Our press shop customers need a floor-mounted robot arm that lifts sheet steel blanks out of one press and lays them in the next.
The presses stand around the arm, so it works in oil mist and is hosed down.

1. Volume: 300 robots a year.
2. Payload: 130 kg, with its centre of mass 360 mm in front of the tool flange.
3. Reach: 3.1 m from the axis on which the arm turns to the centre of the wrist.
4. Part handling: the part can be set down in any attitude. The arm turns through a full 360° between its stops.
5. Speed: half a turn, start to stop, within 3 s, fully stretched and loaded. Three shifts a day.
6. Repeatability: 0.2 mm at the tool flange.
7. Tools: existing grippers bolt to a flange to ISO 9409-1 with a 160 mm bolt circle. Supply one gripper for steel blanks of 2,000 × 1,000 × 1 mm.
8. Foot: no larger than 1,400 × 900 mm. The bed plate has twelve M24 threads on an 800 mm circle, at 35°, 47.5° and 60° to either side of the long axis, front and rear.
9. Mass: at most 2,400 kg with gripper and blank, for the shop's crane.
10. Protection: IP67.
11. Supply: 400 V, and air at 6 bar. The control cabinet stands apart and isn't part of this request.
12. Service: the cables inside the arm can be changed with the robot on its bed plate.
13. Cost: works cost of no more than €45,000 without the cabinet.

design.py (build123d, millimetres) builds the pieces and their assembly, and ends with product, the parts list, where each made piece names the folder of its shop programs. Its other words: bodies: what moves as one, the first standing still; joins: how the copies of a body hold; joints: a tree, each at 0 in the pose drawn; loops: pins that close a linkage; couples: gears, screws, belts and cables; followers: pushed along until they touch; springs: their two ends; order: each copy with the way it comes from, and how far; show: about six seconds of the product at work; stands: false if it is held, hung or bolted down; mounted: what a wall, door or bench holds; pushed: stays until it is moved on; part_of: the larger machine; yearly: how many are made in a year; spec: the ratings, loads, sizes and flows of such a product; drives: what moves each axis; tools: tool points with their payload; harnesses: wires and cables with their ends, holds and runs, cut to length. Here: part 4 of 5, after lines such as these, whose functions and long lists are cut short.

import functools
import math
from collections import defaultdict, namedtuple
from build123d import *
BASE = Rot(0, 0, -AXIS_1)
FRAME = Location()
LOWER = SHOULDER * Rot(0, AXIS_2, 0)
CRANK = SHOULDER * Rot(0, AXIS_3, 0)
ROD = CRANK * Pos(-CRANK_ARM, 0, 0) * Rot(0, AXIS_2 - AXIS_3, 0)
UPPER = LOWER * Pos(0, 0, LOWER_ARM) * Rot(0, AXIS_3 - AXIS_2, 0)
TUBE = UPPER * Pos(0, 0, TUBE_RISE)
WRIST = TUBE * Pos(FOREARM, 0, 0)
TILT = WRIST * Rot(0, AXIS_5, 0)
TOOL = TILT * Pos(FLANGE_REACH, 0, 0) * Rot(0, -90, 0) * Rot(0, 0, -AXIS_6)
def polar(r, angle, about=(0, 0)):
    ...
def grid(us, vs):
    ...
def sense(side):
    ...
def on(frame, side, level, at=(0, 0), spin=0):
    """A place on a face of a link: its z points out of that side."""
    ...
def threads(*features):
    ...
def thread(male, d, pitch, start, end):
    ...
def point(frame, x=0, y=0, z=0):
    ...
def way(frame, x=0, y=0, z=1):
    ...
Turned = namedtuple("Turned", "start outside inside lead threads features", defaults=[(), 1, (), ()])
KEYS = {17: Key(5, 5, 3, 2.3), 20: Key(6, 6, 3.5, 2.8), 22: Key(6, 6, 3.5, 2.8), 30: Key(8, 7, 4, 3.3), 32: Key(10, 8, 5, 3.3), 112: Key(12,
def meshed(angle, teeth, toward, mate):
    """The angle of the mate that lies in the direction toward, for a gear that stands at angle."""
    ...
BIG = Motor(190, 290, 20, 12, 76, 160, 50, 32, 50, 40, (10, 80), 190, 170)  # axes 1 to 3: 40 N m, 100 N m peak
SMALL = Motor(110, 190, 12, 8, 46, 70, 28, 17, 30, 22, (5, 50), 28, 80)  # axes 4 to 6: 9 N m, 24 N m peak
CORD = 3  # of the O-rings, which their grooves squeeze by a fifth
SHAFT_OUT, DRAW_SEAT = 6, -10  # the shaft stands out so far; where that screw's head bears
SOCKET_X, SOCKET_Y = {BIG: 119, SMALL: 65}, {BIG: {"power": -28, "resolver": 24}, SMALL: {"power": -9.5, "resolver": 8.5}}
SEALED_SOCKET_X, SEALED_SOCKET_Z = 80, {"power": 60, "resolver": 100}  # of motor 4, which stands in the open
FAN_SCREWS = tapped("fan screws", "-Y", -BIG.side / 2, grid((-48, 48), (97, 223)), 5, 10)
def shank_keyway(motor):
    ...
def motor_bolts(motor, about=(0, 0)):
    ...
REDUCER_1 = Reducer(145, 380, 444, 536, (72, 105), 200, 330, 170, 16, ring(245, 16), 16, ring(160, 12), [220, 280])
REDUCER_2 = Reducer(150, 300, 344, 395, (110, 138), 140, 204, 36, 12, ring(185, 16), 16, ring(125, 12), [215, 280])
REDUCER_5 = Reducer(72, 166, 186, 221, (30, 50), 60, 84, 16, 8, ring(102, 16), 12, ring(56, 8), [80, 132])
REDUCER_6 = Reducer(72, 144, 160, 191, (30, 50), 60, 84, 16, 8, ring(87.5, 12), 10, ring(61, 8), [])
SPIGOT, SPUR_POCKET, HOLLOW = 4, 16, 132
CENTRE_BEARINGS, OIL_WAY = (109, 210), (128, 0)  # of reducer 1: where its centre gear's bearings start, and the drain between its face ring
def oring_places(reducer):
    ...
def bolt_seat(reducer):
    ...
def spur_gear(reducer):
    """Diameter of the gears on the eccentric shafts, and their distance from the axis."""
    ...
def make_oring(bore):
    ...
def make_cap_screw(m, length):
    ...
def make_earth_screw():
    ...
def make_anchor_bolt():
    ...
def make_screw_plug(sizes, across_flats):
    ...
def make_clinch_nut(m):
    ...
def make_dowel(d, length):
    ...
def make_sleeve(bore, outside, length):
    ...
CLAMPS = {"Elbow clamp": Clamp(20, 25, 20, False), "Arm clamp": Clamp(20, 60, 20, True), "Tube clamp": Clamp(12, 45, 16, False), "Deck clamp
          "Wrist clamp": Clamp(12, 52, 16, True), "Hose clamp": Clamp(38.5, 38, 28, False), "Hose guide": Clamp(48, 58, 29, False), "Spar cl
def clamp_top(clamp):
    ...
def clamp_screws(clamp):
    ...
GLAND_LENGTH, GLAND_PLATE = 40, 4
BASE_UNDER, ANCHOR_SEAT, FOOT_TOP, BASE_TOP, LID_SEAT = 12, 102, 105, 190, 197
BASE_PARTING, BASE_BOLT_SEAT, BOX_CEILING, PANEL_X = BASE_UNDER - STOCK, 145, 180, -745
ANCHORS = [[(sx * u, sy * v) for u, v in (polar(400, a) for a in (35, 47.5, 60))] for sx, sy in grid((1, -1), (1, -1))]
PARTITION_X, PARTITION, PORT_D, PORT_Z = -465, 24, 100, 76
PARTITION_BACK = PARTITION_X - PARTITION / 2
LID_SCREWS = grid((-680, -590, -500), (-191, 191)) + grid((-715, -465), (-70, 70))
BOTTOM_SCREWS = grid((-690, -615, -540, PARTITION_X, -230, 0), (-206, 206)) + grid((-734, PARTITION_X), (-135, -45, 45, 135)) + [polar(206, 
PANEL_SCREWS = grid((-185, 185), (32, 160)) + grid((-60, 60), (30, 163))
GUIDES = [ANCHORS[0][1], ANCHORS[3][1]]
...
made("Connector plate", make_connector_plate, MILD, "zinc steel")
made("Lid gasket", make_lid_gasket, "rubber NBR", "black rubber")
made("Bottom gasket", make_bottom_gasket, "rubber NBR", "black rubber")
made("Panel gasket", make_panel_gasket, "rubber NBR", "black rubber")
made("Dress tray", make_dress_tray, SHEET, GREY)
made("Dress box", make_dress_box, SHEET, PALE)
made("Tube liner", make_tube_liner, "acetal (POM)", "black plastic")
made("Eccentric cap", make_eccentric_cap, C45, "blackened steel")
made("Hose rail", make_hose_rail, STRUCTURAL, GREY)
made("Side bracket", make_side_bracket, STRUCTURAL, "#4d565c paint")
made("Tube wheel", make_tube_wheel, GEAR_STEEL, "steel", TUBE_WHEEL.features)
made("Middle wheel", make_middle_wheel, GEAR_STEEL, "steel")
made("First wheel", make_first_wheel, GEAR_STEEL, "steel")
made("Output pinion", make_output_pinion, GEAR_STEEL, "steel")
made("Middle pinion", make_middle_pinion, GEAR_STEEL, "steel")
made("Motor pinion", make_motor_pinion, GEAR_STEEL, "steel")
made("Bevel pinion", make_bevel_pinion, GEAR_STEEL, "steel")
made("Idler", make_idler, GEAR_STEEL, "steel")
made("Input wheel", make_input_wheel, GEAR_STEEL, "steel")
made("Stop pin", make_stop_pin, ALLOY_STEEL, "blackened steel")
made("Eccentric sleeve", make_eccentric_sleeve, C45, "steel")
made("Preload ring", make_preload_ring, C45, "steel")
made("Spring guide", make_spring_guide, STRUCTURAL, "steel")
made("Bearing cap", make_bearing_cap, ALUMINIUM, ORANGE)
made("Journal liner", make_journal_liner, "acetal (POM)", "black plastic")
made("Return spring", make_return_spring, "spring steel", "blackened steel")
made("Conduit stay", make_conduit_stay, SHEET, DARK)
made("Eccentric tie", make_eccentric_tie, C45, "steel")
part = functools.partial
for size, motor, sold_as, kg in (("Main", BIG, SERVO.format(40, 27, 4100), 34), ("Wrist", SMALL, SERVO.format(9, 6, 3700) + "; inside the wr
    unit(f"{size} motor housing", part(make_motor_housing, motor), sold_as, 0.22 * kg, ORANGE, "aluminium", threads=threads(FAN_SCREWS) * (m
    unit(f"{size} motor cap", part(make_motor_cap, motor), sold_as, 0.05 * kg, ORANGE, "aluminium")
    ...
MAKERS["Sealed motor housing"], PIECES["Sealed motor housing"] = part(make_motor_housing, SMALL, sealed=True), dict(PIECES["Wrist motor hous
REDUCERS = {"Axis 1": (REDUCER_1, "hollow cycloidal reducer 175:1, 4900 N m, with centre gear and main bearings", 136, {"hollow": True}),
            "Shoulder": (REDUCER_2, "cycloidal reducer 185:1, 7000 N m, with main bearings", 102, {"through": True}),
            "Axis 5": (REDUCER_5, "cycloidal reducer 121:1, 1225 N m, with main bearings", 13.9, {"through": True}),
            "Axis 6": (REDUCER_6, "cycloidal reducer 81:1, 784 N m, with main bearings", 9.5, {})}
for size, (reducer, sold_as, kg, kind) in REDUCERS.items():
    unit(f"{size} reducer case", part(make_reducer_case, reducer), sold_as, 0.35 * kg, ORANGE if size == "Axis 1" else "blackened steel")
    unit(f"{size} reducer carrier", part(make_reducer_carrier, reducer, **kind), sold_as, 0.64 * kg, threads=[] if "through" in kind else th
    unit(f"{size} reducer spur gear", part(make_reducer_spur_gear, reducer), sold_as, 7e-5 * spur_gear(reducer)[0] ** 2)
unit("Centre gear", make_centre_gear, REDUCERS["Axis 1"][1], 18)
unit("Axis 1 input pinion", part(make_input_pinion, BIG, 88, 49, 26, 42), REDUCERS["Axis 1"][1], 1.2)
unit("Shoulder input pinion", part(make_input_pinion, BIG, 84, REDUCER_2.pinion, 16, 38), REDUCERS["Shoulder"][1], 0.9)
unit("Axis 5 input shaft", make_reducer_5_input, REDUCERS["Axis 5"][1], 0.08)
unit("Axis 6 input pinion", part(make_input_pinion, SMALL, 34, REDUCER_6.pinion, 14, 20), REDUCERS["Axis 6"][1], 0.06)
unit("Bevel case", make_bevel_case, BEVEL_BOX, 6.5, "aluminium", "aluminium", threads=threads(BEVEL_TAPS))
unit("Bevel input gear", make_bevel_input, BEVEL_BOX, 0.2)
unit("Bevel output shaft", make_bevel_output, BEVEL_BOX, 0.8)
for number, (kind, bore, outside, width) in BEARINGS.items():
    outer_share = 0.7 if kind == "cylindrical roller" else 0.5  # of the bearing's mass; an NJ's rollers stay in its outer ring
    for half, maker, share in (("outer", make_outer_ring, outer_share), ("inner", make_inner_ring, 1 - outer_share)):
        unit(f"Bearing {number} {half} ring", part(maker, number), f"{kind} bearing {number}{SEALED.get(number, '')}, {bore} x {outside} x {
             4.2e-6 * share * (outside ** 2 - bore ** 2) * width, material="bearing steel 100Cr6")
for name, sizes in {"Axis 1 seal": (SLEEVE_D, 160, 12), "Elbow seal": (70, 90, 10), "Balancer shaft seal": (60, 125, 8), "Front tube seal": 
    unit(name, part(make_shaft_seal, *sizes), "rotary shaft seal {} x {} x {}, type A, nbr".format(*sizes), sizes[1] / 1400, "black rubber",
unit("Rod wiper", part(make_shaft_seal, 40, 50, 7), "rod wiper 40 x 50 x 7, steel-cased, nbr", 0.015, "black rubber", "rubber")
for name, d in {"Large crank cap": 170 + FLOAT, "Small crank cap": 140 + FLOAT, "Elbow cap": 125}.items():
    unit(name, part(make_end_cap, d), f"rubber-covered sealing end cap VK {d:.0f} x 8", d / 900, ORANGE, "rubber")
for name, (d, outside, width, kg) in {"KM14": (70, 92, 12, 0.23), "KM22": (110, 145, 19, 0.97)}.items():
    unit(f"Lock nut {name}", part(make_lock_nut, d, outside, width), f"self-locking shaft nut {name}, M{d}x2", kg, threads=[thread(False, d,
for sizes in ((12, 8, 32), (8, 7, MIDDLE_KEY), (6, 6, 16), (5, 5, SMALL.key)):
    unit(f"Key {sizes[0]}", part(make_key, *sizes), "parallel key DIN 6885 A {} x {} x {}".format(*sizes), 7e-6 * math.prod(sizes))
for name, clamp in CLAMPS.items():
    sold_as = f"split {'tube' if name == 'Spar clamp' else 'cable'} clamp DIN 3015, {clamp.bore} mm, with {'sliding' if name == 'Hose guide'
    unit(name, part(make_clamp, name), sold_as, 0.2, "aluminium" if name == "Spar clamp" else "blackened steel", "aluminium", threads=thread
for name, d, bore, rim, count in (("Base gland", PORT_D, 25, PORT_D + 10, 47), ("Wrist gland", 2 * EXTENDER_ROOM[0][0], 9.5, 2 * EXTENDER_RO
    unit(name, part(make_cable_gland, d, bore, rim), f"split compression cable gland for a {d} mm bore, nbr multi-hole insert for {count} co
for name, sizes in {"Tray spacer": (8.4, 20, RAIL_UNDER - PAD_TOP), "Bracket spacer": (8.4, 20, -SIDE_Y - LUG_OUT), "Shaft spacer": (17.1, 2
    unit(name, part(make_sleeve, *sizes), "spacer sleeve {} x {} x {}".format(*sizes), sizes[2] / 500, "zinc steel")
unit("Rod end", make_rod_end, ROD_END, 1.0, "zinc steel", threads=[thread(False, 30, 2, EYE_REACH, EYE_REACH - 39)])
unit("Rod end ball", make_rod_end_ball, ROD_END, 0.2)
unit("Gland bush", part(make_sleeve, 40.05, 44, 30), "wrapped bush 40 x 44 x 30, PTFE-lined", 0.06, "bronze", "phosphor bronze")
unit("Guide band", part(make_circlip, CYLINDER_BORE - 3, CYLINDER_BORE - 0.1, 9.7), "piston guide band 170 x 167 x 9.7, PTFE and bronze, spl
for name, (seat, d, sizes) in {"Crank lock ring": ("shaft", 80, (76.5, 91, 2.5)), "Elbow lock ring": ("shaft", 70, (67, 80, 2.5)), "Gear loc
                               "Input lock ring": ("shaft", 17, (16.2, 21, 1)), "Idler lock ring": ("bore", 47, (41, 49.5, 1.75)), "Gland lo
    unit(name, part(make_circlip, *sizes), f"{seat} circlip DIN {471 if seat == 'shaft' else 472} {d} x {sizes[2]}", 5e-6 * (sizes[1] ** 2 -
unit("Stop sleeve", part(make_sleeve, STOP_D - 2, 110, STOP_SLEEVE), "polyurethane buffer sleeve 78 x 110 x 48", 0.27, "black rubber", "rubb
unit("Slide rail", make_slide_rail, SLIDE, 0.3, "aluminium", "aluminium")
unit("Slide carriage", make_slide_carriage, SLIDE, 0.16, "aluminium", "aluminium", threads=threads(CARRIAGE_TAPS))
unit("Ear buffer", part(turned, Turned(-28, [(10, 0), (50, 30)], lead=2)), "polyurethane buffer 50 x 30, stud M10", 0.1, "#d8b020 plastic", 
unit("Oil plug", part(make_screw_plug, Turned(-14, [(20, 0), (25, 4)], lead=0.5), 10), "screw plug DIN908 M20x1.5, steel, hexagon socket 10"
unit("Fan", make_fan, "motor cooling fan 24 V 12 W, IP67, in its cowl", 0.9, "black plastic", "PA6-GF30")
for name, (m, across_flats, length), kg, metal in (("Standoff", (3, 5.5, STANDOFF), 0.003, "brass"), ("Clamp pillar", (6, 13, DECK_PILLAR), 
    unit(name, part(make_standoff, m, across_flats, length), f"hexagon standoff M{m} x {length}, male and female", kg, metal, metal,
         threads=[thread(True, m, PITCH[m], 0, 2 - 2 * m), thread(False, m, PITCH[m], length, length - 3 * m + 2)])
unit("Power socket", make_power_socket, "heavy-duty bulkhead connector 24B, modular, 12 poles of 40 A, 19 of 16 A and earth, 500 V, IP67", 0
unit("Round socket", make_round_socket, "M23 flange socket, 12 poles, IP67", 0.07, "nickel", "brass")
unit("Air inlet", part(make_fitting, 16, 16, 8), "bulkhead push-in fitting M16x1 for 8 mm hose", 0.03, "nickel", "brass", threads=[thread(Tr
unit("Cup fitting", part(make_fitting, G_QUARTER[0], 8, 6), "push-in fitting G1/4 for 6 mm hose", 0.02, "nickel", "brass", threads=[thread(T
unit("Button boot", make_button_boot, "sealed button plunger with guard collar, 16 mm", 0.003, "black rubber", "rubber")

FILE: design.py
unit("Battery", make_battery, "lithium battery pack 7.2 V 17 Ah, primary, fused", 0.25, "black plastic", "ABS")
unit("Wrist coupler", make_wrist_coupler, "modular panel coupler, 32 ways straight through: at each end two Mini-Fit 2x3 sockets, 600 V 9 A, and two Micro-Fit 2x5 sockets, 250 V 2 A, all coded", 0.04, "white plastic", "PA6")
unit("Junction box", make_junction_box, "user junction box, M12 sockets and air union, IP67", 0.6, GREY, "aluminium", threads=threads(JUNCTION_TAPS))
unit("Air filter", make_air_filter, "air filter G1/4, 10 bar, with push-in fittings", 0.35, "black plastic", "aluminium", threads=threads(FILTER_TAPS))
unit("Valve terminal", make_valve_terminal, "valve terminal, three 3/2 valves 24 V 2 W, IP67", 1.4, "aluminium", "aluminium")
unit("Ejector", make_ejector, "vacuum ejector, IP67, with non-return valve, release valve 24 V 2 W shut without current, vacuum switch 24 V, eight ports and conduit gland", 1.2, DARK, "aluminium")
unit("Spar ball", make_spar_ball, "tooling ball end 32 mm, with knurled plug for tube 25 x 3", 0.075, "aluminium", "aluminium")
unit("Handle", make_handle, "cylindrical handle 28 x 90, stud M8", 0.12, "black plastic", threads=[thread(True, 8, 1.25, 0, -9)])
unit("Suction cup", make_suction_cup, "vacuum suction cup 80 mm, ribbed for oily sheet, nitrile, G1/4 male, 170 N", 0.053, "black rubber", "nitrile rubber", threads=[thread(True, *G_QUARTER, 0, 9.5)])
unit("Steel blank", make_blank, "steel sheet 2000 x 1000 x 1", 15.7, "zinc steel", prop=True)
unit("Blanking plug", part(make_screw_plug, Turned(-8, [(8, 0)], lead=0.5), 4), "taper screw plug DIN906 M8x1, steel, hexagon socket 4", 0.003, "blackened steel", threads=[thread(True, 8, 1, 0, -8)])
unit("Taper plug", part(make_screw_plug, Turned(-10, [(12, 0)], lead=0.5), 6), "taper screw plug DIN906 M12x1.5, steel, hexagon socket 6", 0.007, "zinc steel", threads=[thread(True, 12, 1.5, 0, -10)])
unit("Earth screw", make_earth_screw, "earthing screw M6 x 10 with captive toothed washer, hexagon socket 5", 0.006, "zinc steel", threads=[thread(True, 6, 1, 0, -9.3)])
unit("Anchor bolt", make_anchor_bolt, "anchor bolt M24, class 8.8, hexagon head", 0.5, "zinc steel", hosted=True, threads=[thread(True, 24, 3, -9, -ANCHOR_SEAT - 4)])
bought("Anchor washer", part(make_sleeve, 25, 44, 4), "ISO7089 M24")
bought("Dowel 16", part(make_dowel, 16, 100), "ISO2338 16x100")
bought("Dowel 6", part(make_dowel, 6, 16), "ISO2338 6x16")
bought("Dowel 8", part(make_dowel, 8, 20), "ISO2338 8x20")
bought("Dowel 12", part(make_dowel, 12, 24), "ISO2338 12x24")

# ---------------------------------------------------------------- assembly: each call places copies and gives the step that puts them
# Screws are class 12.9 and, but for the earth screws, go in with threadlocker, which also seals those that plug a hole; cast covers and the wrist's flange lie on flange sealant. Neither is a join here
PAINTED_OVER = [(16, 60), (12, 70), (12, 40), (10, 50), (10, 100), (6, 25)]  # heads on skirt, shoulder, arm flanges and wrist covers get the top coat with the robot
PLACES, BODIES, JOINS = defaultdict(list), defaultdict(list, base=[]), []


def copy(name, body, place, join=None, how="press"):
    PLACES[name].append(place)
    BODIES[body].append(label := f"{name}-{len(PLACES[name])}")
    JOINS.extend([[label, join, how]] if join else [])
    return label


def step(labels, frame=None, travel=0, toward=(0, 0, 1)):
    return {"put": labels, "from": way(frame, *[c * travel for c in toward]), "travel": abs(travel)} if travel else {"put": labels}


def fit(name, body, places, travel=0, join=None, how="press", toward=(0, 0, 1)):
    """The copies come in against their own z, or along it if travel is negative."""
    places = places if isinstance(places, list) else [places]
    return step([copy(name, body, place, join, how) for place in places], places[0], travel, toward)


def group(name, steps, frame, travel, toward=(0, 0, 1)):
    return [{"group": name, "steps": steps}, step(["@" + name], frame, travel, toward)]


def screws(m, length, body, frame, side, level, spots):
    bought(name := f"Screw M{m}x{length}", part(make_cap_screw, m, length), f"ISO4762 M{m}x{length}", **({"finish": ORANGE} if (m, length) in PAINTED_OVER else {}))
    return fit(name, body, [on(frame, side, level, at) for at in spots], length + 2)


def screws_from_aside(m, length, body, frame, side, level, spots):
    """Screws between two flanges of the arm come in from the side, one by one."""
    steps = [screws(m, length, body, frame, side, level, [at]) for at in spots]
    return [{"put": s["put"], "path": [[s["travel"] * c for c in s["from"]], [60 * c for c in way(frame, *at, 0)]]} for s, at in zip(steps, spots)]


def bearing(number, place, outer, inner, travel, apart=0):
    """outer, inner: the body of each ring, and the copy that it is pressed into or on. apart: how far the outer ring stands off along the axis."""
    return step([copy(f"Bearing {number} {half} ring", body, place * Pos(0, 0, z), seat) for half, (body, seat), z in (("outer", outer, apart), ("inner", inner, 0))], place, travel)


IN_GROOVE = Pos(0, 0, 0.4 * CORD)


def oring(bore, body, place, travel, grips=()):
    """grips: the two copies between which it is squeezed, where its friction is all that keeps them from turning."""
    bought(name := f"O-ring {bore:.0f}", part(make_oring, bore), f"ORING {bore:g}x{CORD}")
    put = fit(name, body, place, travel)
    JOINS.extend([*put["put"], other, "press"] for other in grips)
    return put


def clinch_nuts(m, sheet, body, frame, side, level, spots):
    bought(name := f"Clinch nut M{m}", part(make_clinch_nut, m), f"CLINCH M{m}")
    return fit(name, body, [on(frame, side, level, at) for at in spots], 5, sheet)


def servo(axis, motor, body, place, pinion, screw, spin=0):
    size, rotor, shaft = "Main" if motor is BIG else "Wrist", f"rotor {axis}", place * Rot(0, 0, spin)
    parts = [copy(f"{'Sealed' if axis == 4 else size} motor housing", body, place), *[copy(f"{size} motor {name}", body, place) for name in ("cap", "stator", "brake", "resolver")], copy(f"{size} motor rotor", rotor, shaft)]
    travel = -motor.shank - SHAFT_OUT - 2
    if "bought" in PIECES[pinion]:
        keyed = [fit(pinion, rotor, shaft, travel, parts[-1])]
    else:
        keyed = group("pinion with key", [fit(pinion, rotor, shaft, 0, parts[-1]), key(motor.bore, rotor, shaft, shank_keyway(motor))], shaft, travel)
    keyed.append({**screws(*motor.draw_screw, rotor, shaft, "-Z", DRAW_SEAT, [(0, 0)]), "travel": 2 * motor.draw_screw[1]})
    return [*group(f"motor {axis}", [step(parts), *keyed, oring(motor.oring, body, place * IN_GROOVE, -10)], place, 160), screws(motor.bolt, screw, body, place, "+Z", motor.plate, motor_bolts(motor))]


def gearbox(size, place, case, carrier, orings):
    reducer = REDUCERS[size][0]
    parts = [copy(f"{size} reducer case", case, place), copy(f"{size} reducer carrier", carrier, place)]
    parts += [copy(f"{size} reducer spur gear", carrier, place * Pos(0, s * spur_gear(reducer)[1], reducer.length - SPUR_POCKET)) for s in (1, -1)]
    return [step(parts), *[oring(reducer.case - 1.8 * CORD, case, place * Pos(0, 0, oring_places(reducer)[k]), (2 * k - 1) * reducer.length) for k in orings],
            *[oring(bore, carrier, place * IN_GROOVE, -10) for bore in reducer.face_rings]]


def end_washer(body, frame, side, level, at):
    return [fit("End washer", body, on(frame, side, level, at), 10), screws(12, 25, body, frame, side, level + sense(side) * 6, [at])]


def earth_screws(body, frame, side, level, spots):
    """Each stands on its ring terminal."""
    return fit("Earth screw", body, [on(frame, side, level + sense(side), at) for at in spots], 12)


def key(bore, body, shaft, seat):
    return fit(f"Key {KEYS[bore].width}", body, on(shaft, "+X", seat.floor, (0, (seat.outline[0][1] + seat.outline[1][1]) / 2)), 10)


def board(name, size, place):
    return [fit("Standoff", "base", [place * Pos(*at) for at in board_holes(size)], 8), fit(name, "base", place * Pos(0, 0, STANDOFF), 10),
            screws(3, 6, "base", place, "+Z", STANDOFF + BOARD, board_holes(size))]


ANGLE_A = meshed(0, WHEEL_TEETH, MESH_WAYS[0], PINION_TEETH)
ANGLE_B = meshed(ANGLE_A, WHEEL_TEETH, MESH_WAYS[1], PINION_TEETH)
ANGLE_MOTOR = meshed(ANGLE_B, WHEEL_TEETH, MESH_WAYS[2], PINION_TEETH)
ANGLE_IDLER = meshed(0, INPUT_TEETH.teeth, 180, IDLER_TEETH.teeth)
ANGLE_BEVEL = meshed(ANGLE_IDLER, IDLER_TEETH.teeth, 180, BEVEL_TEETH.teeth)
AT_REDUCER_1, AT_MOTOR_1 = Pos(0, 0, BASE_TOP), on(FRAME, "+Z", DECK, MOTOR_1_AT, -90)
AT_FAN = AT_MOTOR_1 * Rot(0, 0, 180)
AT_MOTOR = {side: on(FRAME, side, sense(side) * (FLANGE_SEAT + FLANGE_TOP), HUB, sense(side) * 90) for side in ("+Y", "-Y")}
AT_TUBE, AT_A, AT_B = on(UPPER, "+X", 0, TUBE_AT), on(UPPER, "+X", 0, SHAFT_A, ANGLE_A), on(UPPER, "+X", 0, SHAFT_B, ANGLE_B)
AT_MOTOR_4, AT_MOTOR_5, AT_MOTOR_6 = on(UPPER, "+X", MOTOR_4_SEAT, MOTOR_4_AT, -90), on(WRIST, "-X", BEVEL_AT[0] - BEVEL_HALF, spin=180), on(TILT, "-X", MOTOR_6_SEAT, spin=180)
AT_BEVEL, AT_IDLER, AT_INPUT_5 = on(WRIST, "+Y", 0, BEVEL_AT, ANGLE_BEVEL), on(WRIST, "+Y", 0, IDLER_AT, ANGLE_IDLER), on(WRIST, "+Y", 0)
AT_COUPLER = on(WRIST, "-Y", FORK_NEAR, COUPLER_AT)
AT_GLAND = {"Base gland": on(BASE, "-X", PARTITION_BACK, (0, PORT_Z)), "Wrist gland": AT_TUBE * Pos(0, 0, WRIST_GLAND_X + GLAND_LENGTH)}
AT_CLAMP = {"frame": on(FRAME, "+Z", DECK + DECK_PILLAR, (DECK_CLAMP_X, 0), -90),
            "low": on(LOWER, "-Y", ARM_CLAMP_FOOT, ARM_CLAMPS[0]), "high": on(LOWER, "-Y", ARM_CLAMP_FOOT, ARM_CLAMPS[1]),
            "elbow": on(UPPER, "+X", ELBOW_CLAMP_SEAT, (0, ELBOW_CLAMP_Z)), "rear": on(UPPER, "-X", COVER_BACK, (0, TUBE_CLAMP_Z), 180),
            "tube": on(AT_TUBE, "-X", CLAMPS["Wrist clamp"].rise, (0, WRIST_CLAMP_X), 180),
            "carriage": on(UPPER, "+Z", TRAY_Z + CARRIAGE_TOP, (CARRIAGE_X, 0), -90), "rail": on(UPPER, "+Z", TRAY_Z, (HOSE_GUIDE_X, 0), -90)}
AT_STOP_PIN, AT_SLIDE, AT_RETURN_SPRING = BASE * Pos(STOP_PIVOT[0], STOP_PIN_Y, STOP_PIVOT[1]), UPPER * Pos(CARRIAGE_X, 0, TRAY_Z), on(UPPER, "+X", CARRIAGE_X + 12, (0, HOSE_Z))


def base_steps():
    reducer = gearbox("Axis 1", AT_REDUCER_1, "frame", "base", [1])
    PLACES["Axis 1 reducer carrier"][0] = BASE * AT_REDUCER_1
    low, high = (AT_REDUCER_1 * Pos(0, 0, z) for z in CENTRE_BEARINGS)
    gear = [fit("Centre gear", "centre gear", AT_REDUCER_1), bearing("61830", high, ("frame", None), ("centre gear", "Centre gear-1"), 25)]
    parts = reducer[0]["put"]  # the spur gears come off their cranks while the lower bearing goes in
    reducer[:1] = [step(parts[:2]), bearing("61830", low, ("base", "Axis 1 reducer carrier-1"), ("centre gear", "Centre gear-1"), 45), step(parts[2:], FRAME, 20)]
    turning = [fit("Frame", "frame", FRAME), *group("reducer 1", reducer + group("centre gear with bearing", gear, FRAME, 45), FRAME, -135),
               screws(16, 60, "frame", FRAME, "-Z", BASE_TOP + REDUCER_1.flange_z[0], REDUCER_1.case_bolts)]
    return [fit("Base", "base", BASE), fit("Guide sleeve", "base", [BASE * Pos(*at) for at in GUIDES], -25, "Base-1"), fit("Cable sleeve", "base", BASE, 40, "Base-1"),
            fit("Stop pin", "stop pin", AT_STOP_PIN * Rot(0, STOP_LEAN, 0), 140), fit("Dowel 16", "base", on(AT_STOP_PIN, "+Y", -50), 105, "Base-1"),
            fit("Taper plug", "base", on(BASE, "+X", OIL_DRAIN_X, (0, OIL_DRAIN_Z)), 15), earth_screws("base", BASE, "+Z", EARTH_SEAT, EARTH_POINTS),
            *group("turning frame", turning, FRAME, 280), screws(16, 70, "base", BASE, "-Z", BASE_BOLT_SEAT, REDUCER_1.bolts),
            fit("Axis 1 seal", "frame", on(FRAME, "-Z", SEAL_1_Z + 12), -45, "Frame-1"),
            *servo(1, BIG, "frame", AT_MOTOR_1, "Axis 1 input pinion", 40), fit("Fan", "frame", AT_FAN, 20, toward=(0, 1, 0)),
            screws(5, 12, "frame", AT_FAN, "+Y", BIG.side / 2 + 5, FAN_SCREWS.spots), fit("Oil plug", "frame", Pos(*DECK_PLUG, DECK), 20), fit("Taper plug", "frame", on(FRAME, "+Y", SKIRT_R, OIL_LEVEL_AT), 15)]


def shoulder_steps():
    axis = on(CRANK, "+Y", 0)
    crank = [fit("Crank", "crank", CRANK), fit("Outer journal", "crank", axis, -100, "Crank-1"), fit("Inner journal", "crank", axis, 55, "Crank-1"),
             bearing("6316", axis * Pos(0, 0, -149), ("lower arm", None), ("crank", "Outer journal-1"), 45),
             bearing("6216", axis * Pos(0, 0, 138), ("lower arm", None), ("crank", "Inner journal-1"), 45),
             fit("Crank washer", "crank", axis * Pos(0, 0, 164), 15), fit("Crank lock ring", "crank", axis * Pos(0, 0, 168.05), 12, "Inner journal-1", "snap")]
    arm = [fit("Lower arm", "lower arm", LOWER), earth_screws("lower arm", LOWER, "-Z", LOWER_CROTCH, [ARM_EARTH_AT]), {"group": "crank with bearings", "steps": crank},
           {"put": ["@crank with bearings"], "path": [[0, -45, 0], [400 * c for c in way(CRANK, -1, 0, 0)]]},
           fit("Large crank cap", "lower arm", on(LOWER, "+Y", NEAR_DISC[1] - 8.5), 15, "Lower arm-1"), fit("Small crank cap", "lower arm", on(LOWER, "+Y", 185), 25, "Lower arm-1")]
    steps = [fit("Stop sleeve", "frame", [on(FRAME, side, sense(side) * (CHEEK_IN - STOP_FLARE - STOP_SLEEVE), polar(*stop, HUB)) for stop in stops], -60, "Frame-1")
             for side, stops in (("-Y", CRANK_STOPS), ("+Y", ARM_STOPS))]
    steps += group("lower arm and crank", arm, Rot(0, 7, 0), 600)
    for number, side, link in ((2, "+Y", "lower arm"), (3, "-Y", "crank")):  # both carriers first: the cases then settle in line, in their wide pilots, before they are bolted
        place = on(FRAME, side, sense(side) * OUTPUT_Y, HUB)
        steps += group(f"reducer {number}", gearbox("Shoulder", place, "frame", link, [0, 1]), place, 170)
        PLACES["Shoulder reducer carrier"][-1] = carrier = on(LOWER if number == 2 else CRANK, side, sense(side) * OUTPUT_Y)
        steps.append(screws(16, 160, link, carrier, "+Z", bolt_seat(REDUCER_2), REDUCER_2.bolts))
    for number, side in ((2, "+Y"), (3, "-Y")):
        flange = on(FRAME, side, sense(side) * FLANGE_SEAT, HUB)
        steps += [fit("Motor flange", "frame", flange, 30),
                  screws(12, 70, "frame", flange, "+Z", FLANGE_RIM, REDUCER_2.case_bolts), fit("Oil plug", "frame", [flange * Pos(*at, FLANGE_DECK) for at in FLANGE_PLUGS], 20),
                  screws(8, 10, "frame", flange, "+Z", FLANGE_DECK + 2, MOTOR_FLANGE_CUTS[-1].spots), *servo(number, BIG, "frame", AT_MOTOR[side], "Shoulder input pinion", 40)]
    return steps + [fit("Ear buffer", "frame", on(FRAME, "-Y", EAR_SEAT, EAR_BUFFER), 60)]

def countershaft(name, blank, wheel, bore, number, place, travel):
    """Its wheel and both inner rings are pressed on at the bench; it then slides into the rollers."""
    body = name.lower()
    rings = [fit(f"Bearing {number} inner ring", body, on(place, side, level), 20, name + "-1") for side, level in (("+Z", CASE_FLOOR), ("-Z", COVER_FLOOR))]
    return group(body + " with wheel", [fit(name, body, place), key(bore, body, place, blank.features[0]), fit(wheel, body, place, travel, name + "-1"), *rings], place, -140)


def outer_ring(number, place, side, level, seat):
    return fit(f"Bearing {number} outer ring", "upper arm", on(place, side, level), -140, seat)


def upper_arm_steps():
    tube = [fit("Arm tube", "tube", AT_TUBE), fit("Front tube seal", "upper arm", on(TUBE, "-X", BARREL_FRONT - 1), 480, "Arm housing-1"),
            bearing("32026", on(TUBE, "+X", FRONT_CUP), ("upper arm", "Arm housing-1"), ("tube", "Arm tube-1"), -450)]
    axis = on(UPPER, "+X", 0, ECCENTRIC_AT, MESH_WAYS[0] + 90)
    sleeve = [fit("Eccentric sleeve", "upper arm", axis * Pos(0, 0, CASE_FLOOR)), outer_ring("NJ205", AT_A, "+Z", CASE_FLOOR, "Eccentric sleeve-1"), fit("Eccentric tie", "upper arm", axis, -25, "Eccentric sleeve-1")]
    at_cap = axis * Pos(0, 0, COVER_FLOOR) * Rot(180, 0, 0)
    cap = [fit("Eccentric cap", "upper arm", at_cap), outer_ring("NJ205", AT_A, "-Z", COVER_FLOOR - END_FLOAT, "Eccentric cap-1"),
           oring(ECCENTRIC_D - 1.8 * CORD, "upper arm", at_cap * Pos(0, 0, CAP_FLANGE - 5), -25)]
    housing = [fit("Arm housing", "upper arm", UPPER), outer_ring("NJ203", AT_B, "+Z", CASE_FLOOR, "Arm housing-1")]
    cover = [fit("Gear cover", "upper arm", UPPER), outer_ring("NJ203", AT_B, "-Z", COVER_FLOOR - END_FLOAT, "Gear cover-1")]
    steps = [*housing, *group("sleeve with tie", sleeve, axis, -80), *group("tube with bearing", tube, AT_TUBE, 480),
             bearing("32024", on(TUBE, "-X", REAR_CUP), ("upper arm", "Arm housing-1"), ("tube", "Arm tube-1"), 160), fit("Preload ring", "tube", AT_TUBE, -120), key(112, "tube", AT_TUBE, TUBE_CUTS[-1]),
             fit("Tube wheel", "tube", AT_TUBE, -120, "Arm tube-1"), fit("Lock nut KM22", "tube", on(TUBE, "-X", TUBE_TEETH.start), 80)]
    steps += countershaft("Middle pinion", MIDDLE_PINION, "First wheel", 22, "NJ203", AT_B, 45) + countershaft("Output pinion", OUTPUT_PINION, "Middle wheel", 30, "NJ205", AT_A, -65)
    steps += [fit("Dowel 8", "upper arm", [on(UPPER, "-X", CASE_JOINT + 10, at) for at in CASE_DOWELS], 15, "Arm housing-1"),
              *group("gear cover with outer ring", cover, UPPER, 80, (-1, 0, 0)), screws(8, 50, "upper arm", UPPER, "-X", CASE_SCREW_SEAT, CASE_SCREWS),
              *group("cap with O-ring", cap, at_cap, 40), screws(4, 20, "upper arm", UPPER, "-X", COVER_FLOOR - CAP_TOP, ECCENTRIC_TAPS[::3]),
              fit("Rear tube seal", "upper arm", on(TUBE, "+X", REAR_SEAL - 12), -25, "Gear cover-1"),
              fit("Oil plug", "upper arm", [on(UPPER, "-X", COVER_SPOT_FACE, at) for at in COVER_PLUGS], 20), screws(8, 10, "upper arm", UPPER, "-X", COVER_BACK, COVER_HOLES),
              *servo(4, SMALL, "upper arm", AT_MOTOR_4, "Motor pinion", 25, ANGLE_MOTOR + 90),
              fit("Blanking plug", "upper arm", [on(UPPER, "+X", CASE_FRONT - 7, at) for at in CASE_HOLES], 20),
              fit("Tube liner", "upper arm", AT_TUBE, -140), screws(5, 16, "upper arm", AT_TUBE, "-Z", TUBE_LINER.start, LINER_SCREWS)]
    steps = group("upper arm with tube", steps, LOWER, 300)
    for side, shaft in (("-Y", "Elbow shaft"), ("+Y", "Balancer shaft")):
        axis = on(UPPER, side, 0)
        steps += [fit(shaft, "upper arm", axis, 150, "Arm housing-1"), fit("Elbow lock ring", "upper arm", axis * Pos(0, 0, LUG_IN - 2.55), -12, shaft + "-1", "snap"),
                  fit("Elbow seal", "lower arm", axis * Pos(0, 0, EAR_IN + 1), 190, "Lower arm-1"),
                  bearing("30214", axis * Pos(0, 0, CUP_SEAT), ("lower arm", "Lower arm-1"), ("upper arm", shaft + "-1"), 170), fit("Lock nut KM14", "upper arm", axis * Pos(0, 0, NUT_SEAT), 140)]
    return steps + [fit("Elbow cap", "lower arm", on(UPPER, "-Y", 6 - EAR_OUT), 12, "Lower arm-1"), fit("Balancer shaft seal", "lower arm", on(UPPER, "-Y", EAR_OUT - 1), -125, "Lower arm-1")]


SPRINGS = ("Outer spring", "Inner spring")


def linkage_steps():
    rod, pins = [fit("Parallel rod", "rod", ROD)], []
    for k, (frame, body, clevis) in enumerate(((CRANK, "crank", "Crank-1"), (UPPER, "upper arm", "Arm housing-1")), 1):
        axis = on(frame, "+Y", 0, PIN_AT)
        rod += [bearing("22210", axis * Pos(0, 0, -RING_HALF), ("rod", "Parallel rod-1"), (body, f"Rod pin-{k}"), 40),
                *[fit("Seal ring", "rod", on(frame, side, 0, PIN_AT), 15, "Parallel rod-1") for side in ("+Y", "-Y")], fit("Thrust washer", body, axis, -22)]
        pins += [fit("Rod pin", body, axis, 120, clevis), *end_washer(body, frame, "-Y", -CLEVIS_OUT, PIN_AT)]
    return [*group("rod with bearings", rod, CRANK, 160, (-1, 0, 0)), *pins,
            {"put": [copy("Counterweight", "crank", on(CRANK, "-Y", -CLEVIS_OUT))], "path": [[0, -18.5, 0], [400 * c for c in way(CRANK, -1, 0, 0)]]}, screws(12, 120, "crank", CRANK, "+Y", CLEVIS_OUT - 12, WEIGHT_BOLTS)]


def balancer_steps():
    crown = PISTON_ROD * Pos(0, 0, PISTON_Z)
    piston = [fit("Balancer piston", "piston", crown), fit("Spring guide", "piston", crown, -20, "Balancer piston-1", "weld"), fit("Balancer rod", "piston", PISTON_ROD, -430),
              fit("Guide band", "piston", crown * Pos(0, 0, 4.05), 20, "Balancer piston-1", "snap")]
    gland = [fit("Balancer gland", "cylinder", CYLINDER), fit("Gland bush", "cylinder", CYLINDER * Pos(0, 0, BUSH_Z), 35, "Balancer gland-1"),
             fit("Rod wiper", "cylinder", on(CYLINDER, "-Z", WIPER_Z + 7), 12, "Balancer gland-1")]
    balancer = [fit("Balancer tube", "cylinder", CYLINDER), fit("Balancer head", "cylinder", CYLINDER, 20, "Balancer tube-1", "weld"),  # MAG, all round
                *group("piston with rod", piston, CYLINDER, -750), *[fit(name, "cylinder", CYLINDER * Pos(0, 0, GLAND_TOP), -830) for name in SPRINGS],
                *group("gland with bush", gland, CYLINDER, -175), fit("Gland lock ring", "cylinder", CYLINDER * Pos(0, 0, GLAND_SEAT - 4.15), -140, "Balancer tube-1", "snap"),  # under a press
                fit("Taper plug", "cylinder", [on(CYLINDER, "+Z", JACKING_HOLES.level, at) for at in JACKING_HOLES.spots], 15),
                *[step([copy("Rod end", body, place), copy("Rod end ball", pivot, place, pin)], place, -40) for body, pivot, pin, place in
                  (("piston", "frame", "Balancer pin-1", PISTON_ROD), ("cylinder", "upper arm", "Balancer shaft-1", CYLINDER * Rot(0, 180, 0)))]]
    return [fit("Balancer pin", "frame", on(FRAME, "+Y", 0, BALANCER_LUG), 60, "Frame-1"), *group("balancer", balancer, FRAME, 40, (0, 1, 0)),
            *end_washer("frame", FRAME, "+Y", BALANCER_Y + EYE_HALF, BALANCER_LUG), *end_washer("upper arm", UPPER, "+Y", BALANCER_Y + EYE_HALF, (0, 0))]


def wrist_steps():
    nose, output = on(TILT, "+X", 0), on(TILT, "-X", OUTPUT_6)
    plate = [fit("Motor plate", "tilt", nose), fit("Dowel 6", "tilt", [nose * Pos(*at, TILT_FRONT - 8) for at in PLATE_DOWELS], -12, "Motor plate-1")]
    tilt = [fit("Tilt housing", "tilt", TILT), bearing("6012", on(TILT, "+Y", -TILT_HALF), ("tilt", "Tilt housing-1"), ("tube", None), -22),
            *group("motor 6 on its plate", [*plate, *servo(6, SMALL, "tilt", AT_MOTOR_6, "Axis 6 input pinion", 20)], nose, 210),
            *group("reducer 6", gearbox("Axis 6", output, "tilt", "flange", [1]), nose, 30), screws(8, 70, "tilt", TILT, "+X", OUTPUT_6 - REDUCER_6.flange_z[0], REDUCER_6.case_bolts),
            *[fit("Taper plug", "tilt", on(nose, side, sense(side) * PLATE_R, PLATE_PLUG_AT), 15) for side in ("+Y", "-Y")],
            fit("Tool flange", "flange", TOOL * Rot(180, 0, 0), 10), screws(10, 30, "flange", TOOL, "-Z", -FLANGE_SCREW_SEAT, REDUCER_6.bolts)]
    PLACES["Axis 6 reducer carrier"][0] = TOOL * Pos(0, 0, -FLANGE_BACK)
    place, bevel = on(WRIST, "+Y", TILT_HALF), on(WRIST, "+Y", 0, BEVEL_AT)
    fork = [fit("Wrist fork", "tube", WRIST), *[screws(10, 12, "tube", WRIST, side, floor, FORK_HOLES) for side, floor in POCKET_FLOORS.items()],
            *group("tilt unit", tilt, WRIST, 300, (1, 0, 0)), *group("reducer 5", gearbox("Axis 5", place, "tube", "tilt", [0]), place, 60)]
    PLACES["Axis 5 reducer carrier"][0] = on(TILT, "+Y", TILT_HALF)
    cartridge = [step([copy("Bevel case", "tube", bevel), copy("Bevel output shaft", "bevel shaft", AT_BEVEL)]), oring(BEVEL_PILOT - 1.8 * CORD, "tube", bevel * Pos(0, 0, BEVEL_RING), -190)]
    journal = [fit("Wrist journal", "tube", AT_INPUT_5), oring(JOURNAL_D - 1.8 * CORD, "tube", AT_INPUT_5 * Pos(0, 0, JOURNAL_RING), 15, ("Wrist journal-1", "Bearing 6012 inner ring-1"))]
    idler = [fit("Idler", "idler", AT_IDLER), bearing("6204", AT_IDLER * Pos(0, 0, IDLER_BEARING[0]), ("idler", "Idler-1"), ("tube", "Idler stub-1"), 25),
             fit("Idler lock ring", "idler", AT_IDLER * Pos(0, 0, IDLER_BEARING[1] + 0.05), 8, "Idler-1", "snap")]
    fork += [screws(8, 35, "tube", place, "+Z", REDUCER_5.flange_z[1], REDUCER_5.case_bolts), screws(12, 80, "tilt", TILT, "+Y", TILT_HALF + bolt_seat(REDUCER_5), REDUCER_5.bolts),
             *group("journal with O-ring", journal, AT_INPUT_5, -60), screws(6, 16, "tube", WRIST, "-Y", WRIST_JOURNAL.start, JOURNAL_SCREWS),
             fit("Journal liner", "tube", AT_INPUT_5, -55, "Wrist journal-1"), fit("Blanking plug", "tube", on(WRIST, "-Y", FORK_NEAR, GAUGE_5), 12),
             *group("bevel cartridge", cartridge, bevel, 215), screws(6, 20, "tube", bevel, "+Z", BEVEL_SEAT + 10, BEVEL_SCREWS), *servo(5, SMALL, "tube", AT_MOTOR_5, "Bevel input gear", 25),
             fit("Bevel pinion", "bevel shaft", AT_BEVEL, 25, "Bevel output shaft-1"), fit("Gear lock ring", "bevel shaft", AT_BEVEL * Pos(0, 0, GEAR_PLANE[1] + 0.05), 8, "Bevel output shaft-1", "snap"),
             fit("Idler stub", "tube", AT_IDLER, 80, "Wrist fork-1"), *group("idler with bearing", idler, AT_IDLER, 25),
             fit("Gear lock ring", "tube", AT_IDLER * Pos(0, 0, IDLER_BEARING[1] + 0.05), 8, "Idler stub-1", "snap"),
             fit("Wrist coupler", "tube", AT_COUPLER, 10), screws(4, 30, "tube", AT_COUPLER, "+Z", 22, COUPLER_SCREWS),
             fit("Dowel 8", "tube", [on(WRIST, "+Y", FORK_FAR - 10, at) for at in FAR_DOWELS], 15, "Wrist fork-1"), *group("cover with input shaft", input_steps(), AT_INPUT_5, 50), *cover_screws(WRIST_GEAR_COVER)]
    return [*group("wrist", fork, AT_TUBE, 80), *screws_from_aside(10, 100, "tube", AT_TUBE, "-Z", BELL_SEAT, WRIST_BOLTS)]


def input_steps():
    shaft = [fit("Axis 5 input shaft", "input 5", AT_INPUT_5), fit("Input wheel", "input 5", AT_INPUT_5, 60, "Axis 5 input shaft-1")]
    steps = [fit("Wrist gear cover", "tube", WRIST), *group("input shaft with wheel", shaft, AT_INPUT_5, -90)]
    for y in INPUT_BEARINGS:
        steps += [fit("Shaft spacer", "input 5", AT_INPUT_5 * Pos(0, 0, y - 6), 45), bearing("6203", AT_INPUT_5 * Pos(0, 0, y), ("tube", "Wrist gear cover-1"), ("input 5", "Axis 5 input shaft-1"), 40)]
    return steps + [fit("Input lock ring", "input 5", AT_INPUT_5 * Pos(0, 0, INPUT_END + 0.05), 8, "Axis 5 input shaft-1", "snap"), fit("Bearing cap", "tube", AT_INPUT_5, 10),
                    screws(5, 16, "tube", WRIST, "+Y", INPUT_BOSS[1] + 6, CAP_SCREWS), fit("Taper plug", "tube", [on(WRIST, "+Y", WRIST_PLUG_SEAT, at) for at in WRIST_PLUGS], 15)]


def harness_steps():
    """The harness is drawn in from the base's open lid, motor plugs first, while the arm's end is open. Glands and clamps are then closed round it;
    those inside the arm go in with it, and are screwed from without."""
    high = [[45 * c for c in way(LOWER, 0, -1, 0)], [210 * c for c in way(LOWER)], [250 * c for c in way(LOWER, 1, 0, 0)]]
    dowels = [fit("Dowel 8", "tube", [AT_TUBE * Pos(*at, joint - 10) for at in spots], travel, "Arm extender-1")
              for joint, spots, travel in ((TUBE_JOINT, JOINT_DOWELS, -15), (WRIST_JOINT, WRIST_DOWELS, 15))]
    return [*group("extender with dowels", [fit("Arm extender", "tube", AT_TUBE), *dowels], AT_TUBE, 15), *screws_from_aside(10, 50, "tube", AT_TUBE, "+Z", JOINT_SEAT, JOINT_BOLTS),
            {"put": [copy("Base gland", "base", AT_GLAND["Base gland"], "Base-1")], "path": [[60 * c for c in way(BASE, -1, 0, 0)], [0, 0, 190]]},
            fit("Clamp pillar", "frame", [AT_CLAMP["frame"] * Pos(*at, -DECK_PILLAR) for at in clamp_screws(CLAMPS["Deck clamp"]).spots], 15),
            *clamped("Deck clamp", "frame", "frame", 110), fit("Arm clamp", "lower arm", AT_CLAMP["low"], -170, toward=(0, 1, 0)), {"put": [copy("Arm clamp", "lower arm", AT_CLAMP["high"])], "path": high},
            screws(6, 60, "lower arm", LOWER, "+Y", ARM_CLAMP_SEAT, ARM_CLAMP_SCREWS), *clamped("Elbow clamp", "upper arm", "elbow", 50), *clamped("Tube clamp", "upper arm", "rear", 65),
            fit("Wrist clamp", "tube", AT_CLAMP["tube"], 290, toward=(0, 1, 0)), screws(6, 40, "tube", AT_TUBE, "+X", WRIST_CLAMP_SEAT, WRIST_CLAMP_SCREWS),
            fit("Wrist gland", "tube", AT_GLAND["Wrist gland"], 260, "Arm extender-1")]


def cover_screws(cover):
    s = sense(cover.side)
    return [screws(6, 25, "tube", WRIST, cover.side, cover.joint + s * COVER_GRIP, cover.screws), screws(8, 8, "tube", WRIST, cover.side, cover.joint + s * cover.depth, cover.tooling)]


def clamped(name, body, where, length):
    clamp = CLAMPS[name]
    return [fit(name, body, AT_CLAMP[where], 10), screws(6, length, body, AT_CLAMP[where], "+Z", clamp_top(clamp), clamp_screws(clamp).spots)]


AT_BRAKE_BOARD, AT_MEASURING_BOARD = on(BASE, "+X", PANEL_IN, BRAKE_BOARD_AT), on(BASE, "+Z", FLOOR_Z, MEASURING_BOARD_AT)


def electric_steps():
    panel = [fit("Connector plate", "base", on(BASE, "+X", PANEL_OUT)), fit("Power socket", "base", on(BASE, "-X", PANEL_OUT, POWER_AT), 20),
             fit("Round socket", "base", [on(BASE, "-X", PANEL_OUT, at) for at in (SIGNAL_AT, USER_AT)], 20), screws(4, 10, "base", BASE, "-X", PANEL_OUT - 5, CONNECTOR_PLATE.features[0].spots),
             fit("Air inlet", "base", on(BASE, "-X", PANEL_OUT, AIR_AT), 20), fit("Button boot", "base", [on(BASE, "-X", PANEL_OUT, at) for at in shifted(BUTTONS, BRAKE_BOARD_AT)], 15, "Connector plate-1", "snap"),
             *board("Brake release board", BRAKE_BOARD, AT_BRAKE_BOARD), earth_screws("base", BASE, "+X", PANEL_IN, [PLATE_EARTH_AT])]
    bottom = [fit("Bottom cover", "base", BASE * Pos(0, 0, FLOOR_Z - COVER)), *[clinch_nuts(m, "Bottom cover-1", "base", BASE, "-Z", FLOOR_Z - COVER, spots) for m, spots in BOTTOM_NUTS.items()],
              fit("Bottom gasket", "base", BASE * Pos(0, 0, FLOOR_Z), 10), *board("Measuring board", MEASURING_BOARD, AT_MEASURING_BOARD),
              fit("Battery", "base", BASE * Pos(*BATTERY_AT, FLOOR_Z), 10), screws(4, 10, "base", BASE, "+Z", FLOOR_Z + 5, shifted(BATTERY_SCREWS, BATTERY_AT)),
              earth_screws("base", BASE, "+Z", FLOOR_Z, [EARTH_AT])]
    return [fit("Panel gasket", "base", on(BASE, "+X", PANEL_IN), -90), *group("connector panel", panel, BASE, 110, (-1, 0, 0)), screws(6, 16, "base", BASE, "-X", PANEL_OUT, PANEL_SCREWS),
            *group("bottom cover with board", bottom, BASE, -80), screws(6, 16, "base", BASE, "-Z", FLOOR_Z - COVER, BOTTOM_SCREWS)]


def dress_steps():
    side = on(UPPER, "-Y", SIDE_Y)
    bracket = [fit("Side bracket", "upper arm", side), fit("Junction box", "upper arm", UPPER * Pos(JUNCTION_AT[0], SIDE_Y, JUNCTION_AT[1]), 10, toward=(0, 1, 0)),
               fit("Air filter", "upper arm", UPPER * Pos(FILTER_AT[0], SIDE_Y, FILTER_AT[1]), 10, toward=(0, 1, 0)),
               screws(6, 16, "upper arm", side, "+Z", SIDE_BRACKET.thickness, shifted(JUNCTION_SCREWS, JUNCTION_AT) + shifted(FILTER_SCREWS, FILTER_AT))]
    rail = [fit("Hose rail", "upper arm", on(UPPER, "-Z", TRAY_Z)), *[clinch_nuts(m, "Hose rail-1", "upper arm", UPPER, "-Z", RAIL_UNDER, spots) for m, spots in RAIL_NUTS.items()]]
    return [fit("Bracket spacer", "upper arm", [on(UPPER, "-Y", -LUG_OUT, at) for at in SIDE_SCREWS], 10), *group("side bracket with fittings", bracket, side, 80), screws(8, 60, "upper arm", side, "+Z", SIDE_BRACKET.thickness, SIDE_SCREWS),
            fit("Tray spacer", "upper arm", [UPPER * Pos(*at, PAD_TOP) for at in REAR_FEET], 10), fit("Tray foot", "upper arm", UPPER, 10), *group("rail with nuts", rail, UPPER, 40),
            fit("Dress tray", "upper arm", UPPER * Pos(0, BOX_Y, TRAY_Z), 10), screws(6, 20, "upper arm", UPPER, "+Z", TRAY_Z + 3, RAIL_SCREWS),
            screws(8, 70, "upper arm", UPPER, "+Z", TRAY_Z + 3, REAR_FEET + FRONT_FEET), fit("Valve terminal", "upper arm", UPPER * Pos(*VALVE_AT, TRAY_Z + 3), 70),
            screws(3, 8, "upper arm", UPPER, "+Z", TRAY_Z + 8, shifted(VALVE_SCREWS, VALVE_AT)),
            step([copy("Slide rail", "upper arm", AT_SLIDE), copy("Slide carriage", "carriage", AT_SLIDE)], UPPER, 10), screws(4, 12, "upper arm", AT_SLIDE, "+Z", 7, SLIDE_SCREWS),
            *clamped("Hose clamp", "carriage", "carriage", 70), fit("Return spring", "upper arm", AT_RETURN_SPRING, 40), *clamped("Hose guide", "upper arm", "rail", 100)]


CUP_SPOTS = [at for x in BARS for at in shifted(CUPS, (x, 0))]


def tool_steps():
    adapter = [fit("Tool adapter", "flange", TOOL), fit("Dowel 12", "flange", TOOL * Pos(*TOOL_HOLES[0], -12), 20, "Tool adapter-1")]
    spars = []
    for k, x in enumerate(SPARS):
        clamps = [fit("Spar clamp", "flange", on(TOOL, "+Z", BOOM_TOP, (at, 0), -90), -130, f"Tooling spar-{k + 1}", "clamp", (0, 1, 0)) for at in SPAR_CLAMPS[2 * k:2 * k + 2][::-1]]
        foot = TOOL * Pos(x, 0, BOOM_TOP + CLAMPS["Spar clamp"].rise)
        spars += group(f"spar {k + 1} with clamps", [fit("Tooling spar", "flange", foot), *clamps, fit("Spar ball", "flange", foot * SPAR_TIP, 30, f"Tooling spar-{k + 1}")], TOOL, 10)
    return [*group("adapter with dowel", adapter, TOOL, -20), screws(12, 30, "flange", TOOL, "-Z", -15, ADAPTER_BOLTS),
            fit("Coupling block", "flange", TOOL, -10), screws(10, 130, "flange", TOOL, "-Z", BLOCK_UNDER, BLOCK_BOLTS),
            fit("Handle", "flange", on(TOOL, "-X", BLOCK_PLAN[0][0], (0, HANDLE_Z)), 20), fit("Post", "flange", [TOOL * Pos(*at) for at in POSTS], -10),
            fit("Boom", "flange", TOOL, -10), screws(10, 190, "flange", TOOL, "-Z", BOOM_UNDER, POSTS), fit("Cross bar", "flange", [TOOL * Pos(x, 0) for x in BARS], -10),
            screws(8, 60, "flange", TOOL, "+Z", BOOM_TOP, BOOM_CUTS[1].spots), *spars, screws(6, 45, "flange", TOOL, "+Z", BOOM_TOP + clamp_top(CLAMPS["Spar clamp"]), SPAR_SCREWS),
            fit("Ejector", "flange", TOOL * Pos(EJECTOR_X, 0, BOOM_TOP), 10), screws(6, 16, "flange", TOOL, "+Z", BOOM_TOP + 6, shifted(EJECTOR_SCREWS, (EJECTOR_X, 0))),
            fit("Conduit stay", "flange", TOOL * Pos(EJECTOR_X, 0, STAY_Z), 75), screws(6, 12, "flange", TOOL, "+X", BLOCK_PLAN[1][0] + CONDUIT_STAY.thickness, shifted(STAY_SCREWS, (0, STAY_Z))),
            fit("Cup fitting", "flange", [TOOL * Pos(*at, BOOM_UNDER) for at in CUP_SPOTS], 12), fit("Suction cup", "flange", [TOOL * Pos(*at, BAR_UNDER) for at in CUP_SPOTS], -12)]


def anchor_steps():
    """They come in from the side, under the frame."""
    return [{"put": [copy(name, "base", BASE * Pos(*at, ANCHOR_SEAT + z)) for at in three], "path": [[0, 0, 142], [300 * c for c in way(BASE, *three[1], 0)]]}
            for three in ANCHORS for name, z in (("Anchor washer", 0), ("Anchor bolt", 4))]


def closing_steps():
    box = [fit("Dress box", "upper arm", on(UPPER, "-Z", BOX_TOP, ((BOX_REAR + BOX_FRONT) / 2, BOX_Y))),
           *[clinch_nuts(4, "Dress box-1", "upper arm", UPPER, side, BOX_Y - sense(side) * (BOX_WIDE - 2), grid(BOX_SCREWS, (BOX_SCREW_Z,))) for side in ("+Y", "-Y")]]
    return [fit("Lid gasket", "base", BASE * Pos(0, 0, LID_SEAT), 10), fit("Base lid", "base", BASE * Pos(0, 0, LID_SEAT + GASKET), 10), screws(6, 12, "base", BASE, "+Z", LID_SEAT + GASKET + COVER, LID_SCREWS),
            fit("Wrist cable cover", "tube", WRIST, 40, toward=(0, -1, 0)), *cover_screws(CABLE_COVER),
            *group("box with nuts", box, UPPER, 170),
            *[screws(4, 8, "upper arm", UPPER, side, BOX_Y + sense(side) * (BOX_WIDE + 3), grid(BOX_SCREWS, (BOX_SCREW_Z,))) for side in ("+Y", "-Y")],
            fit("Steel blank", "flange", TOOL * Pos(0, 0, BAR_UNDER - CUP_HEIGHT), -10)]  # vacuum holds it, 1360 N against its 154 N; it moves as one with the flange


ORDER = base_steps() + shoulder_steps() + upper_arm_steps() + linkage_steps() + electric_steps() + harness_steps() + balancer_steps() + wrist_steps() + dress_steps() + anchor_steps() + tool_steps() + closing_steps()

# The controller stands in its own cabinet; its stop buttons and contactors cut the drives and drop the brakes. It feeds:
#   six inverters, 400 V: 27 A to each of motors 1 to 3 and 6 A to each of motors 4 to 6, through the power socket and single cores, which lie loose in a cut-proof sleeve and so bear the twist of axes 1 and 4;
#   24 V 5 A brake rail and release line: power socket, brake release board (a transistor for each button, a 1.5 A fuse for each brake), two cores to each brake; 24 V 0.5 A to the fan;
#   24 V 0.3 A and the RS-422 link: signal socket, measuring board (7.2 V battery when off), and to each resolver a screened cable with plugs of its own, which carry the screen on a pin;
#   24 V 1.5 A user rail and signals, and air at 6 bar: user socket and inlet, junction box, valve terminal, ejector with vacuum switch (USER1) and release valve (USER2).
# The trunk is sleeved all the way between the two glands; cores lie bare only in the sealed board room and wrist. The sleeve ends short of each gland, so it leads no water in.
LINK_NETS = ("+24V", "GND", "TXP", "TXN", "RXP", "RXN", "GND")  # the last is the screen
USER_NETS = ("USER24V", "USER0V", *[f"USER{k}" for k in range(1, 11)])
COLOURS = ("white", "brown", "green", "yellow", "grey", "pink", "blue", "red", "black", "violet", "grey-pink", "red-blue")  # DIN 47100

MOTORS = {1: ("Main motor housing-1", AT_MOTOR_1), 2: ("Main motor housing-2", AT_MOTOR["+Y"]), 3: ("Main motor housing-3", AT_MOTOR["-Y"]),
          4: ("Sealed motor housing-1", AT_MOTOR_4), 5: ("Wrist motor housing-2", AT_MOTOR_5), 6: ("Wrist motor housing-1", AT_MOTOR_6)}
TIE_LENGTH = {"power": 12, "resolver": 15}
X, Y, Z, BACK, BELOW = (1, 0, 0), (0, 1, 0), (0, 0, 1), (-1, 0, 0), (0, 0, -1)


def plug(piece, by, frame, at, out, row=None, **more):
    return {"on": piece, "by": by, "at": point(frame, *at), "out": way(frame, *out), **({"row": way(frame, *row)} if row else {}), **more}


def motor_plug(axis, kind):
    piece, place = MOTORS[axis]
    by = {"power": ("M40 6", "M17 7", "Mini-Fit 2x3"), "resolver": ("M23 12", "M12 12", "Micro-Fit 2x5")}[kind][(axis >= 4) + (axis >= 5)]
    motor = BIG if axis <= 3 else SMALL
    at, out = ((SEALED_SOCKET_X, 0, SEALED_SOCKET_Z[kind]), X) if axis == 4 else ((SOCKET_X[motor], SOCKET_Y[motor][kind], motor.socket_z), BELOW if axis <= 3 else Z)
    return plug(piece, by, place, at, out, Y, keyed="label, and a length that reaches only its motor")


def coupler_plug(axis, kind, side, **more):
    by = "Mini-Fit 2x3" if kind == "power" else "Micro-Fit 2x5"
    return plug("Wrist coupler-1", by, AT_COUPLER, (side * COUPLER_HALF, COUPLER_WAYS[axis, kind], COUPLER_RISE), (side, 0, 0), Y, keyed="coding pin", **more)


def held(name, number, where):
    return {"by": f"{name}-{number}", "at": point(AT_CLAMP[where], z=CLAMPS[name].rise), "along": way(AT_CLAMP[where], *Y)}


def closed_later(name, number, where):
    return {**held(name, number, where), "after": f"{name}-{number}"}


def sealed_in(name):
    return {"by": f"{name}-1", "at": point(AT_GLAND[name], z=-GLAND_LENGTH / 2), "along": way(AT_GLAND[name], z=-1 if name == "Base gland" else 1), "after": f"{name}-1"}


def tie_before(end):
    return {"tie": end["on"], "at": [round(c + 23 * out, 3) for c, out in zip(end["at"], end["out"])], "along": end["out"]}


def earth(number, frame, at, out, row):
    return plug(f"Earth screw-{number}", "ring M6", frame, at, out, row)


def base_earth(number):
    return earth(number, BASE, (*EARTH_POINTS[number - 1], EARTH_SEAT), (0, -1, 0), Z)


def breakout(frame, at, along, **more):
    return {"at": point(frame, *at), "along": way(frame, *along), **more}


def led(frame, *points):
    return [point(frame, *at) for at in points]


def cable(kind, start, end, nets, first, last, amps, colours=COLOURS):
    """Its cores lie on the pins from first and from last onward."""
    return {"kind": kind, "from": start, "to": end, "cores": [[net, str(first + k), str(last + k), colour, amps * (net != "PE")] for k, (net, colour) in enumerate(zip(nets, colours))]}


def hose(start, end, d=8):
    return {"kind": f"PU hose {d}x{d - 2}", "d": d, "from": start, "to": end}


def resolver_nets(axis):
    """Four twisted pairs, and the drain wire of their screen."""
    return "EXCITE_A" if axis <= 3 else "EXCITE_B", "GND", f"SIN{axis}", "GND", f"COS{axis}", "GND", f"PTC{axis}", "GND", "GND"


def resolver_cable(axis, start, end, first=1):
    return {**cable("4x2x0.14 screened robot cable", start, end, resolver_nets(axis), first, 1, 0.05), "d": 5.7}


def motor_wires(axis):
    """Net, pin at the motor, wire and rated current."""
    size, amps, brake = (10, 27, 0.9) if axis <= 3 else (1, 6, 0.5)
    return [*[(f"{phase}{axis}", pin, f"{size} mm2 PTFE flex 600 V {colour}", amps) for pin, (phase, colour) in enumerate(zip("UVW", ("black", "brown", "grey")), 1)],
            ("PE", 4, f"{size} mm2 PTFE flex 600 V green-yellow", 0), (f"BRAKE{axis}", 5, "0.5 mm2 PTFE flex 600 V white", brake), ("GND", 6, "0.5 mm2 PTFE flex 600 V blue", brake)]


def motor_feed(axis):
    sources = [f"power.{4 * axis - k}" for k in (3, 2, 1, 0)] + [f"brakes.{axis}", f"brakes.{axis + 6}"]
    return [[net, source, f"power {axis}.{pin}", wire, amps] for source, (net, pin, wire, amps) in zip(sources, motor_wires(axis))]


def resolver_wires(axis):
    """Where a sheathed cable would be too stiff: four loose twisted pairs of fine cores in a copper braid, which the ninth drains."""
    return [(net, pin, f"0.14 mm2 PTFE flex {colour}", 0.05) for pin, (net, colour) in enumerate(zip(resolver_nets(axis), COLOURS), 1)]


def motor_lead(axis, kind, cover, length, *points):
    """Single cores in a cover, or else a sheathed cable. Plugged into the motor on the bench, and tied down behind both plugs. Those of motor 6 bend and twist with axis 5."""
    ends = {"a": coupler_plug(axis, kind, 1), "b": {**motor_plug(axis, kind), "after": MOTORS[axis][0]}}
    wires = motor_wires(axis) if kind == "power" else resolver_wires(axis)
    cores = {"wires": [[net, f"a.{pin}", f"b.{pin}", wire, amps] for net, pin, wire, amps in wires]} if cover else {"cables": [resolver_cable(axis, "a", "b")]}
    return {"name": f"Motor {axis} {kind} lead", "after": "Wrist coupler-1", "ends": ends, "holds": {"coupler": tie_before(ends["a"]), "motor": {**tie_before(ends["b"]), "after": MOTORS[axis][0]}},
            "runs": [["a", TIE_LENGTH[kind], "coupler"], {"via": ["coupler", length, *led(WRIST, *points), "motor"], **({"cover": cover} if cover else {})}, ["motor", TIE_LENGTH[kind], "b"]], **cores}


def bond(name, number, end, length, *points):
    """Covers lie on gaskets, so each has its own earth wire to the base."""
    return {"name": name, "after": "Suction cup-1", "ends": {"a": base_earth(number), "b": end}, "runs": [["a", length, *led(BASE, *points), "b"]], "wires": [["PE", "a.1", "b.1", "6 mm2 flex green-yellow"]]}


def tied(*via):
    return {"via": list(via), "cover": "ties"}


def sleeved(*via):
    return {"via": list(via), "cover": "sleeve"}


def lead(name, start, end, run, *cables, **holds):
    return {"name": name, "after": "Suction cup-1", "ends": {"a": start, "b": end}, "holds": holds, "runs": [run], "cables": list(cables)}


AT_JUNCTION, AT_FILTER = (UPPER * Pos(x, SIDE_Y, z) for x, z in (JUNCTION_AT, FILTER_AT))
AT_VALVES, AT_EJECTOR, SOCKET_BACK = UPPER * Pos(*VALVE_AT, TRAY_Z + 3), TOOL * Pos(EJECTOR_X, 0, BOOM_TOP), PANEL_OUT + 14
SPARE_LOOP = [(x, y, HOSE_Z) for x, y in ((-90, -142), (-160, -112), (-186, -50), (-160, 12), (-90, 42), (120, 12))]  # of the tool conduit, in the dress box
WRIST_LOOP = [(HOSE_GUIDE_X, 0, HOSE_Z), (1185, -25, 550), (1375, -90, 560), (1565, -165, 470), (1725, -170, 345), (1795, -110, 265)]
CUP_HOSES = (1280, 740, 420, 805)
MANIPULATOR = {
    "name": "Manipulator", "after": "@extender with dowels",
    "ends": {"power": plug("Connector plate-1", "heavy-duty 32", BASE, (SOCKET_BACK, *POWER_AT), X, Y, drawn="Power socket-1", amps=40, mm2=10),
             "user": plug("Connector plate-1", "M23 12", BASE, (SOCKET_BACK, *USER_AT), X, drawn="Round socket-2"),
             "air": plug("Air inlet-1", "fitting", BASE, (PANEL_OUT + 16, *AIR_AT), X),
             "earth": base_earth(3), "bond": base_earth(4), "arm earth": earth(5, LOWER, (*ARM_EARTH_AT, LOWER_CROTCH), BACK, BELOW),
             "brake supply": {"board": "Brake release board-1", "ref": "J1"}, "brakes": {"board": "Brake release board-1", "ref": "J2"},
             **{f"board {k}": {"board": "Measuring board-1", "ref": ref, "keyed": "coding pin"} for k, ref in enumerate(("J2", "J3", "J6"), 1)},
             **{f"{kind} {axis}": motor_plug(axis, kind) if axis <= 4 else coupler_plug(axis, kind, -1, after="@wrist") for axis in MOTORS for kind in ("power", "resolver")},
             "fan": plug("Fan-1", "M12 4", AT_FAN, (-64, BIG.side / 2 + 35, 160), BACK),
             "junction": plug("Junction box-1", "M12 12", AT_JUNCTION, (-22, 56, 22), Y, after="Tray foot-1"), "junction air": plug("Junction box-1", "fitting", AT_JUNCTION, (10, 56, 8), Y, after="Tray foot-1")},
    "holds": {"panel": breakout(BASE, (-560, 0, PORT_Z), X), "base": sealed_in("Base gland"),
              "deck": closed_later("Deck clamp", 1, "frame"), "frame": breakout(AT_CLAMP["frame"], (0, 40, CLAMPS["Deck clamp"].rise), Y),
              "low": closed_later("Arm clamp", 1, "low"), "high": closed_later("Arm clamp", 2, "high"), "elbow": closed_later("Elbow clamp", 1, "elbow"),
              "tail": breakout(UPPER, (-320, 0, 100), BACK), "rear": closed_later("Tube clamp", 1, "rear"), "tube": closed_later("Wrist clamp", 1, "tube"),
              "gland": sealed_in("Wrist gland"), "wrist": breakout(WRIST, (-300, -82, 30), X)},
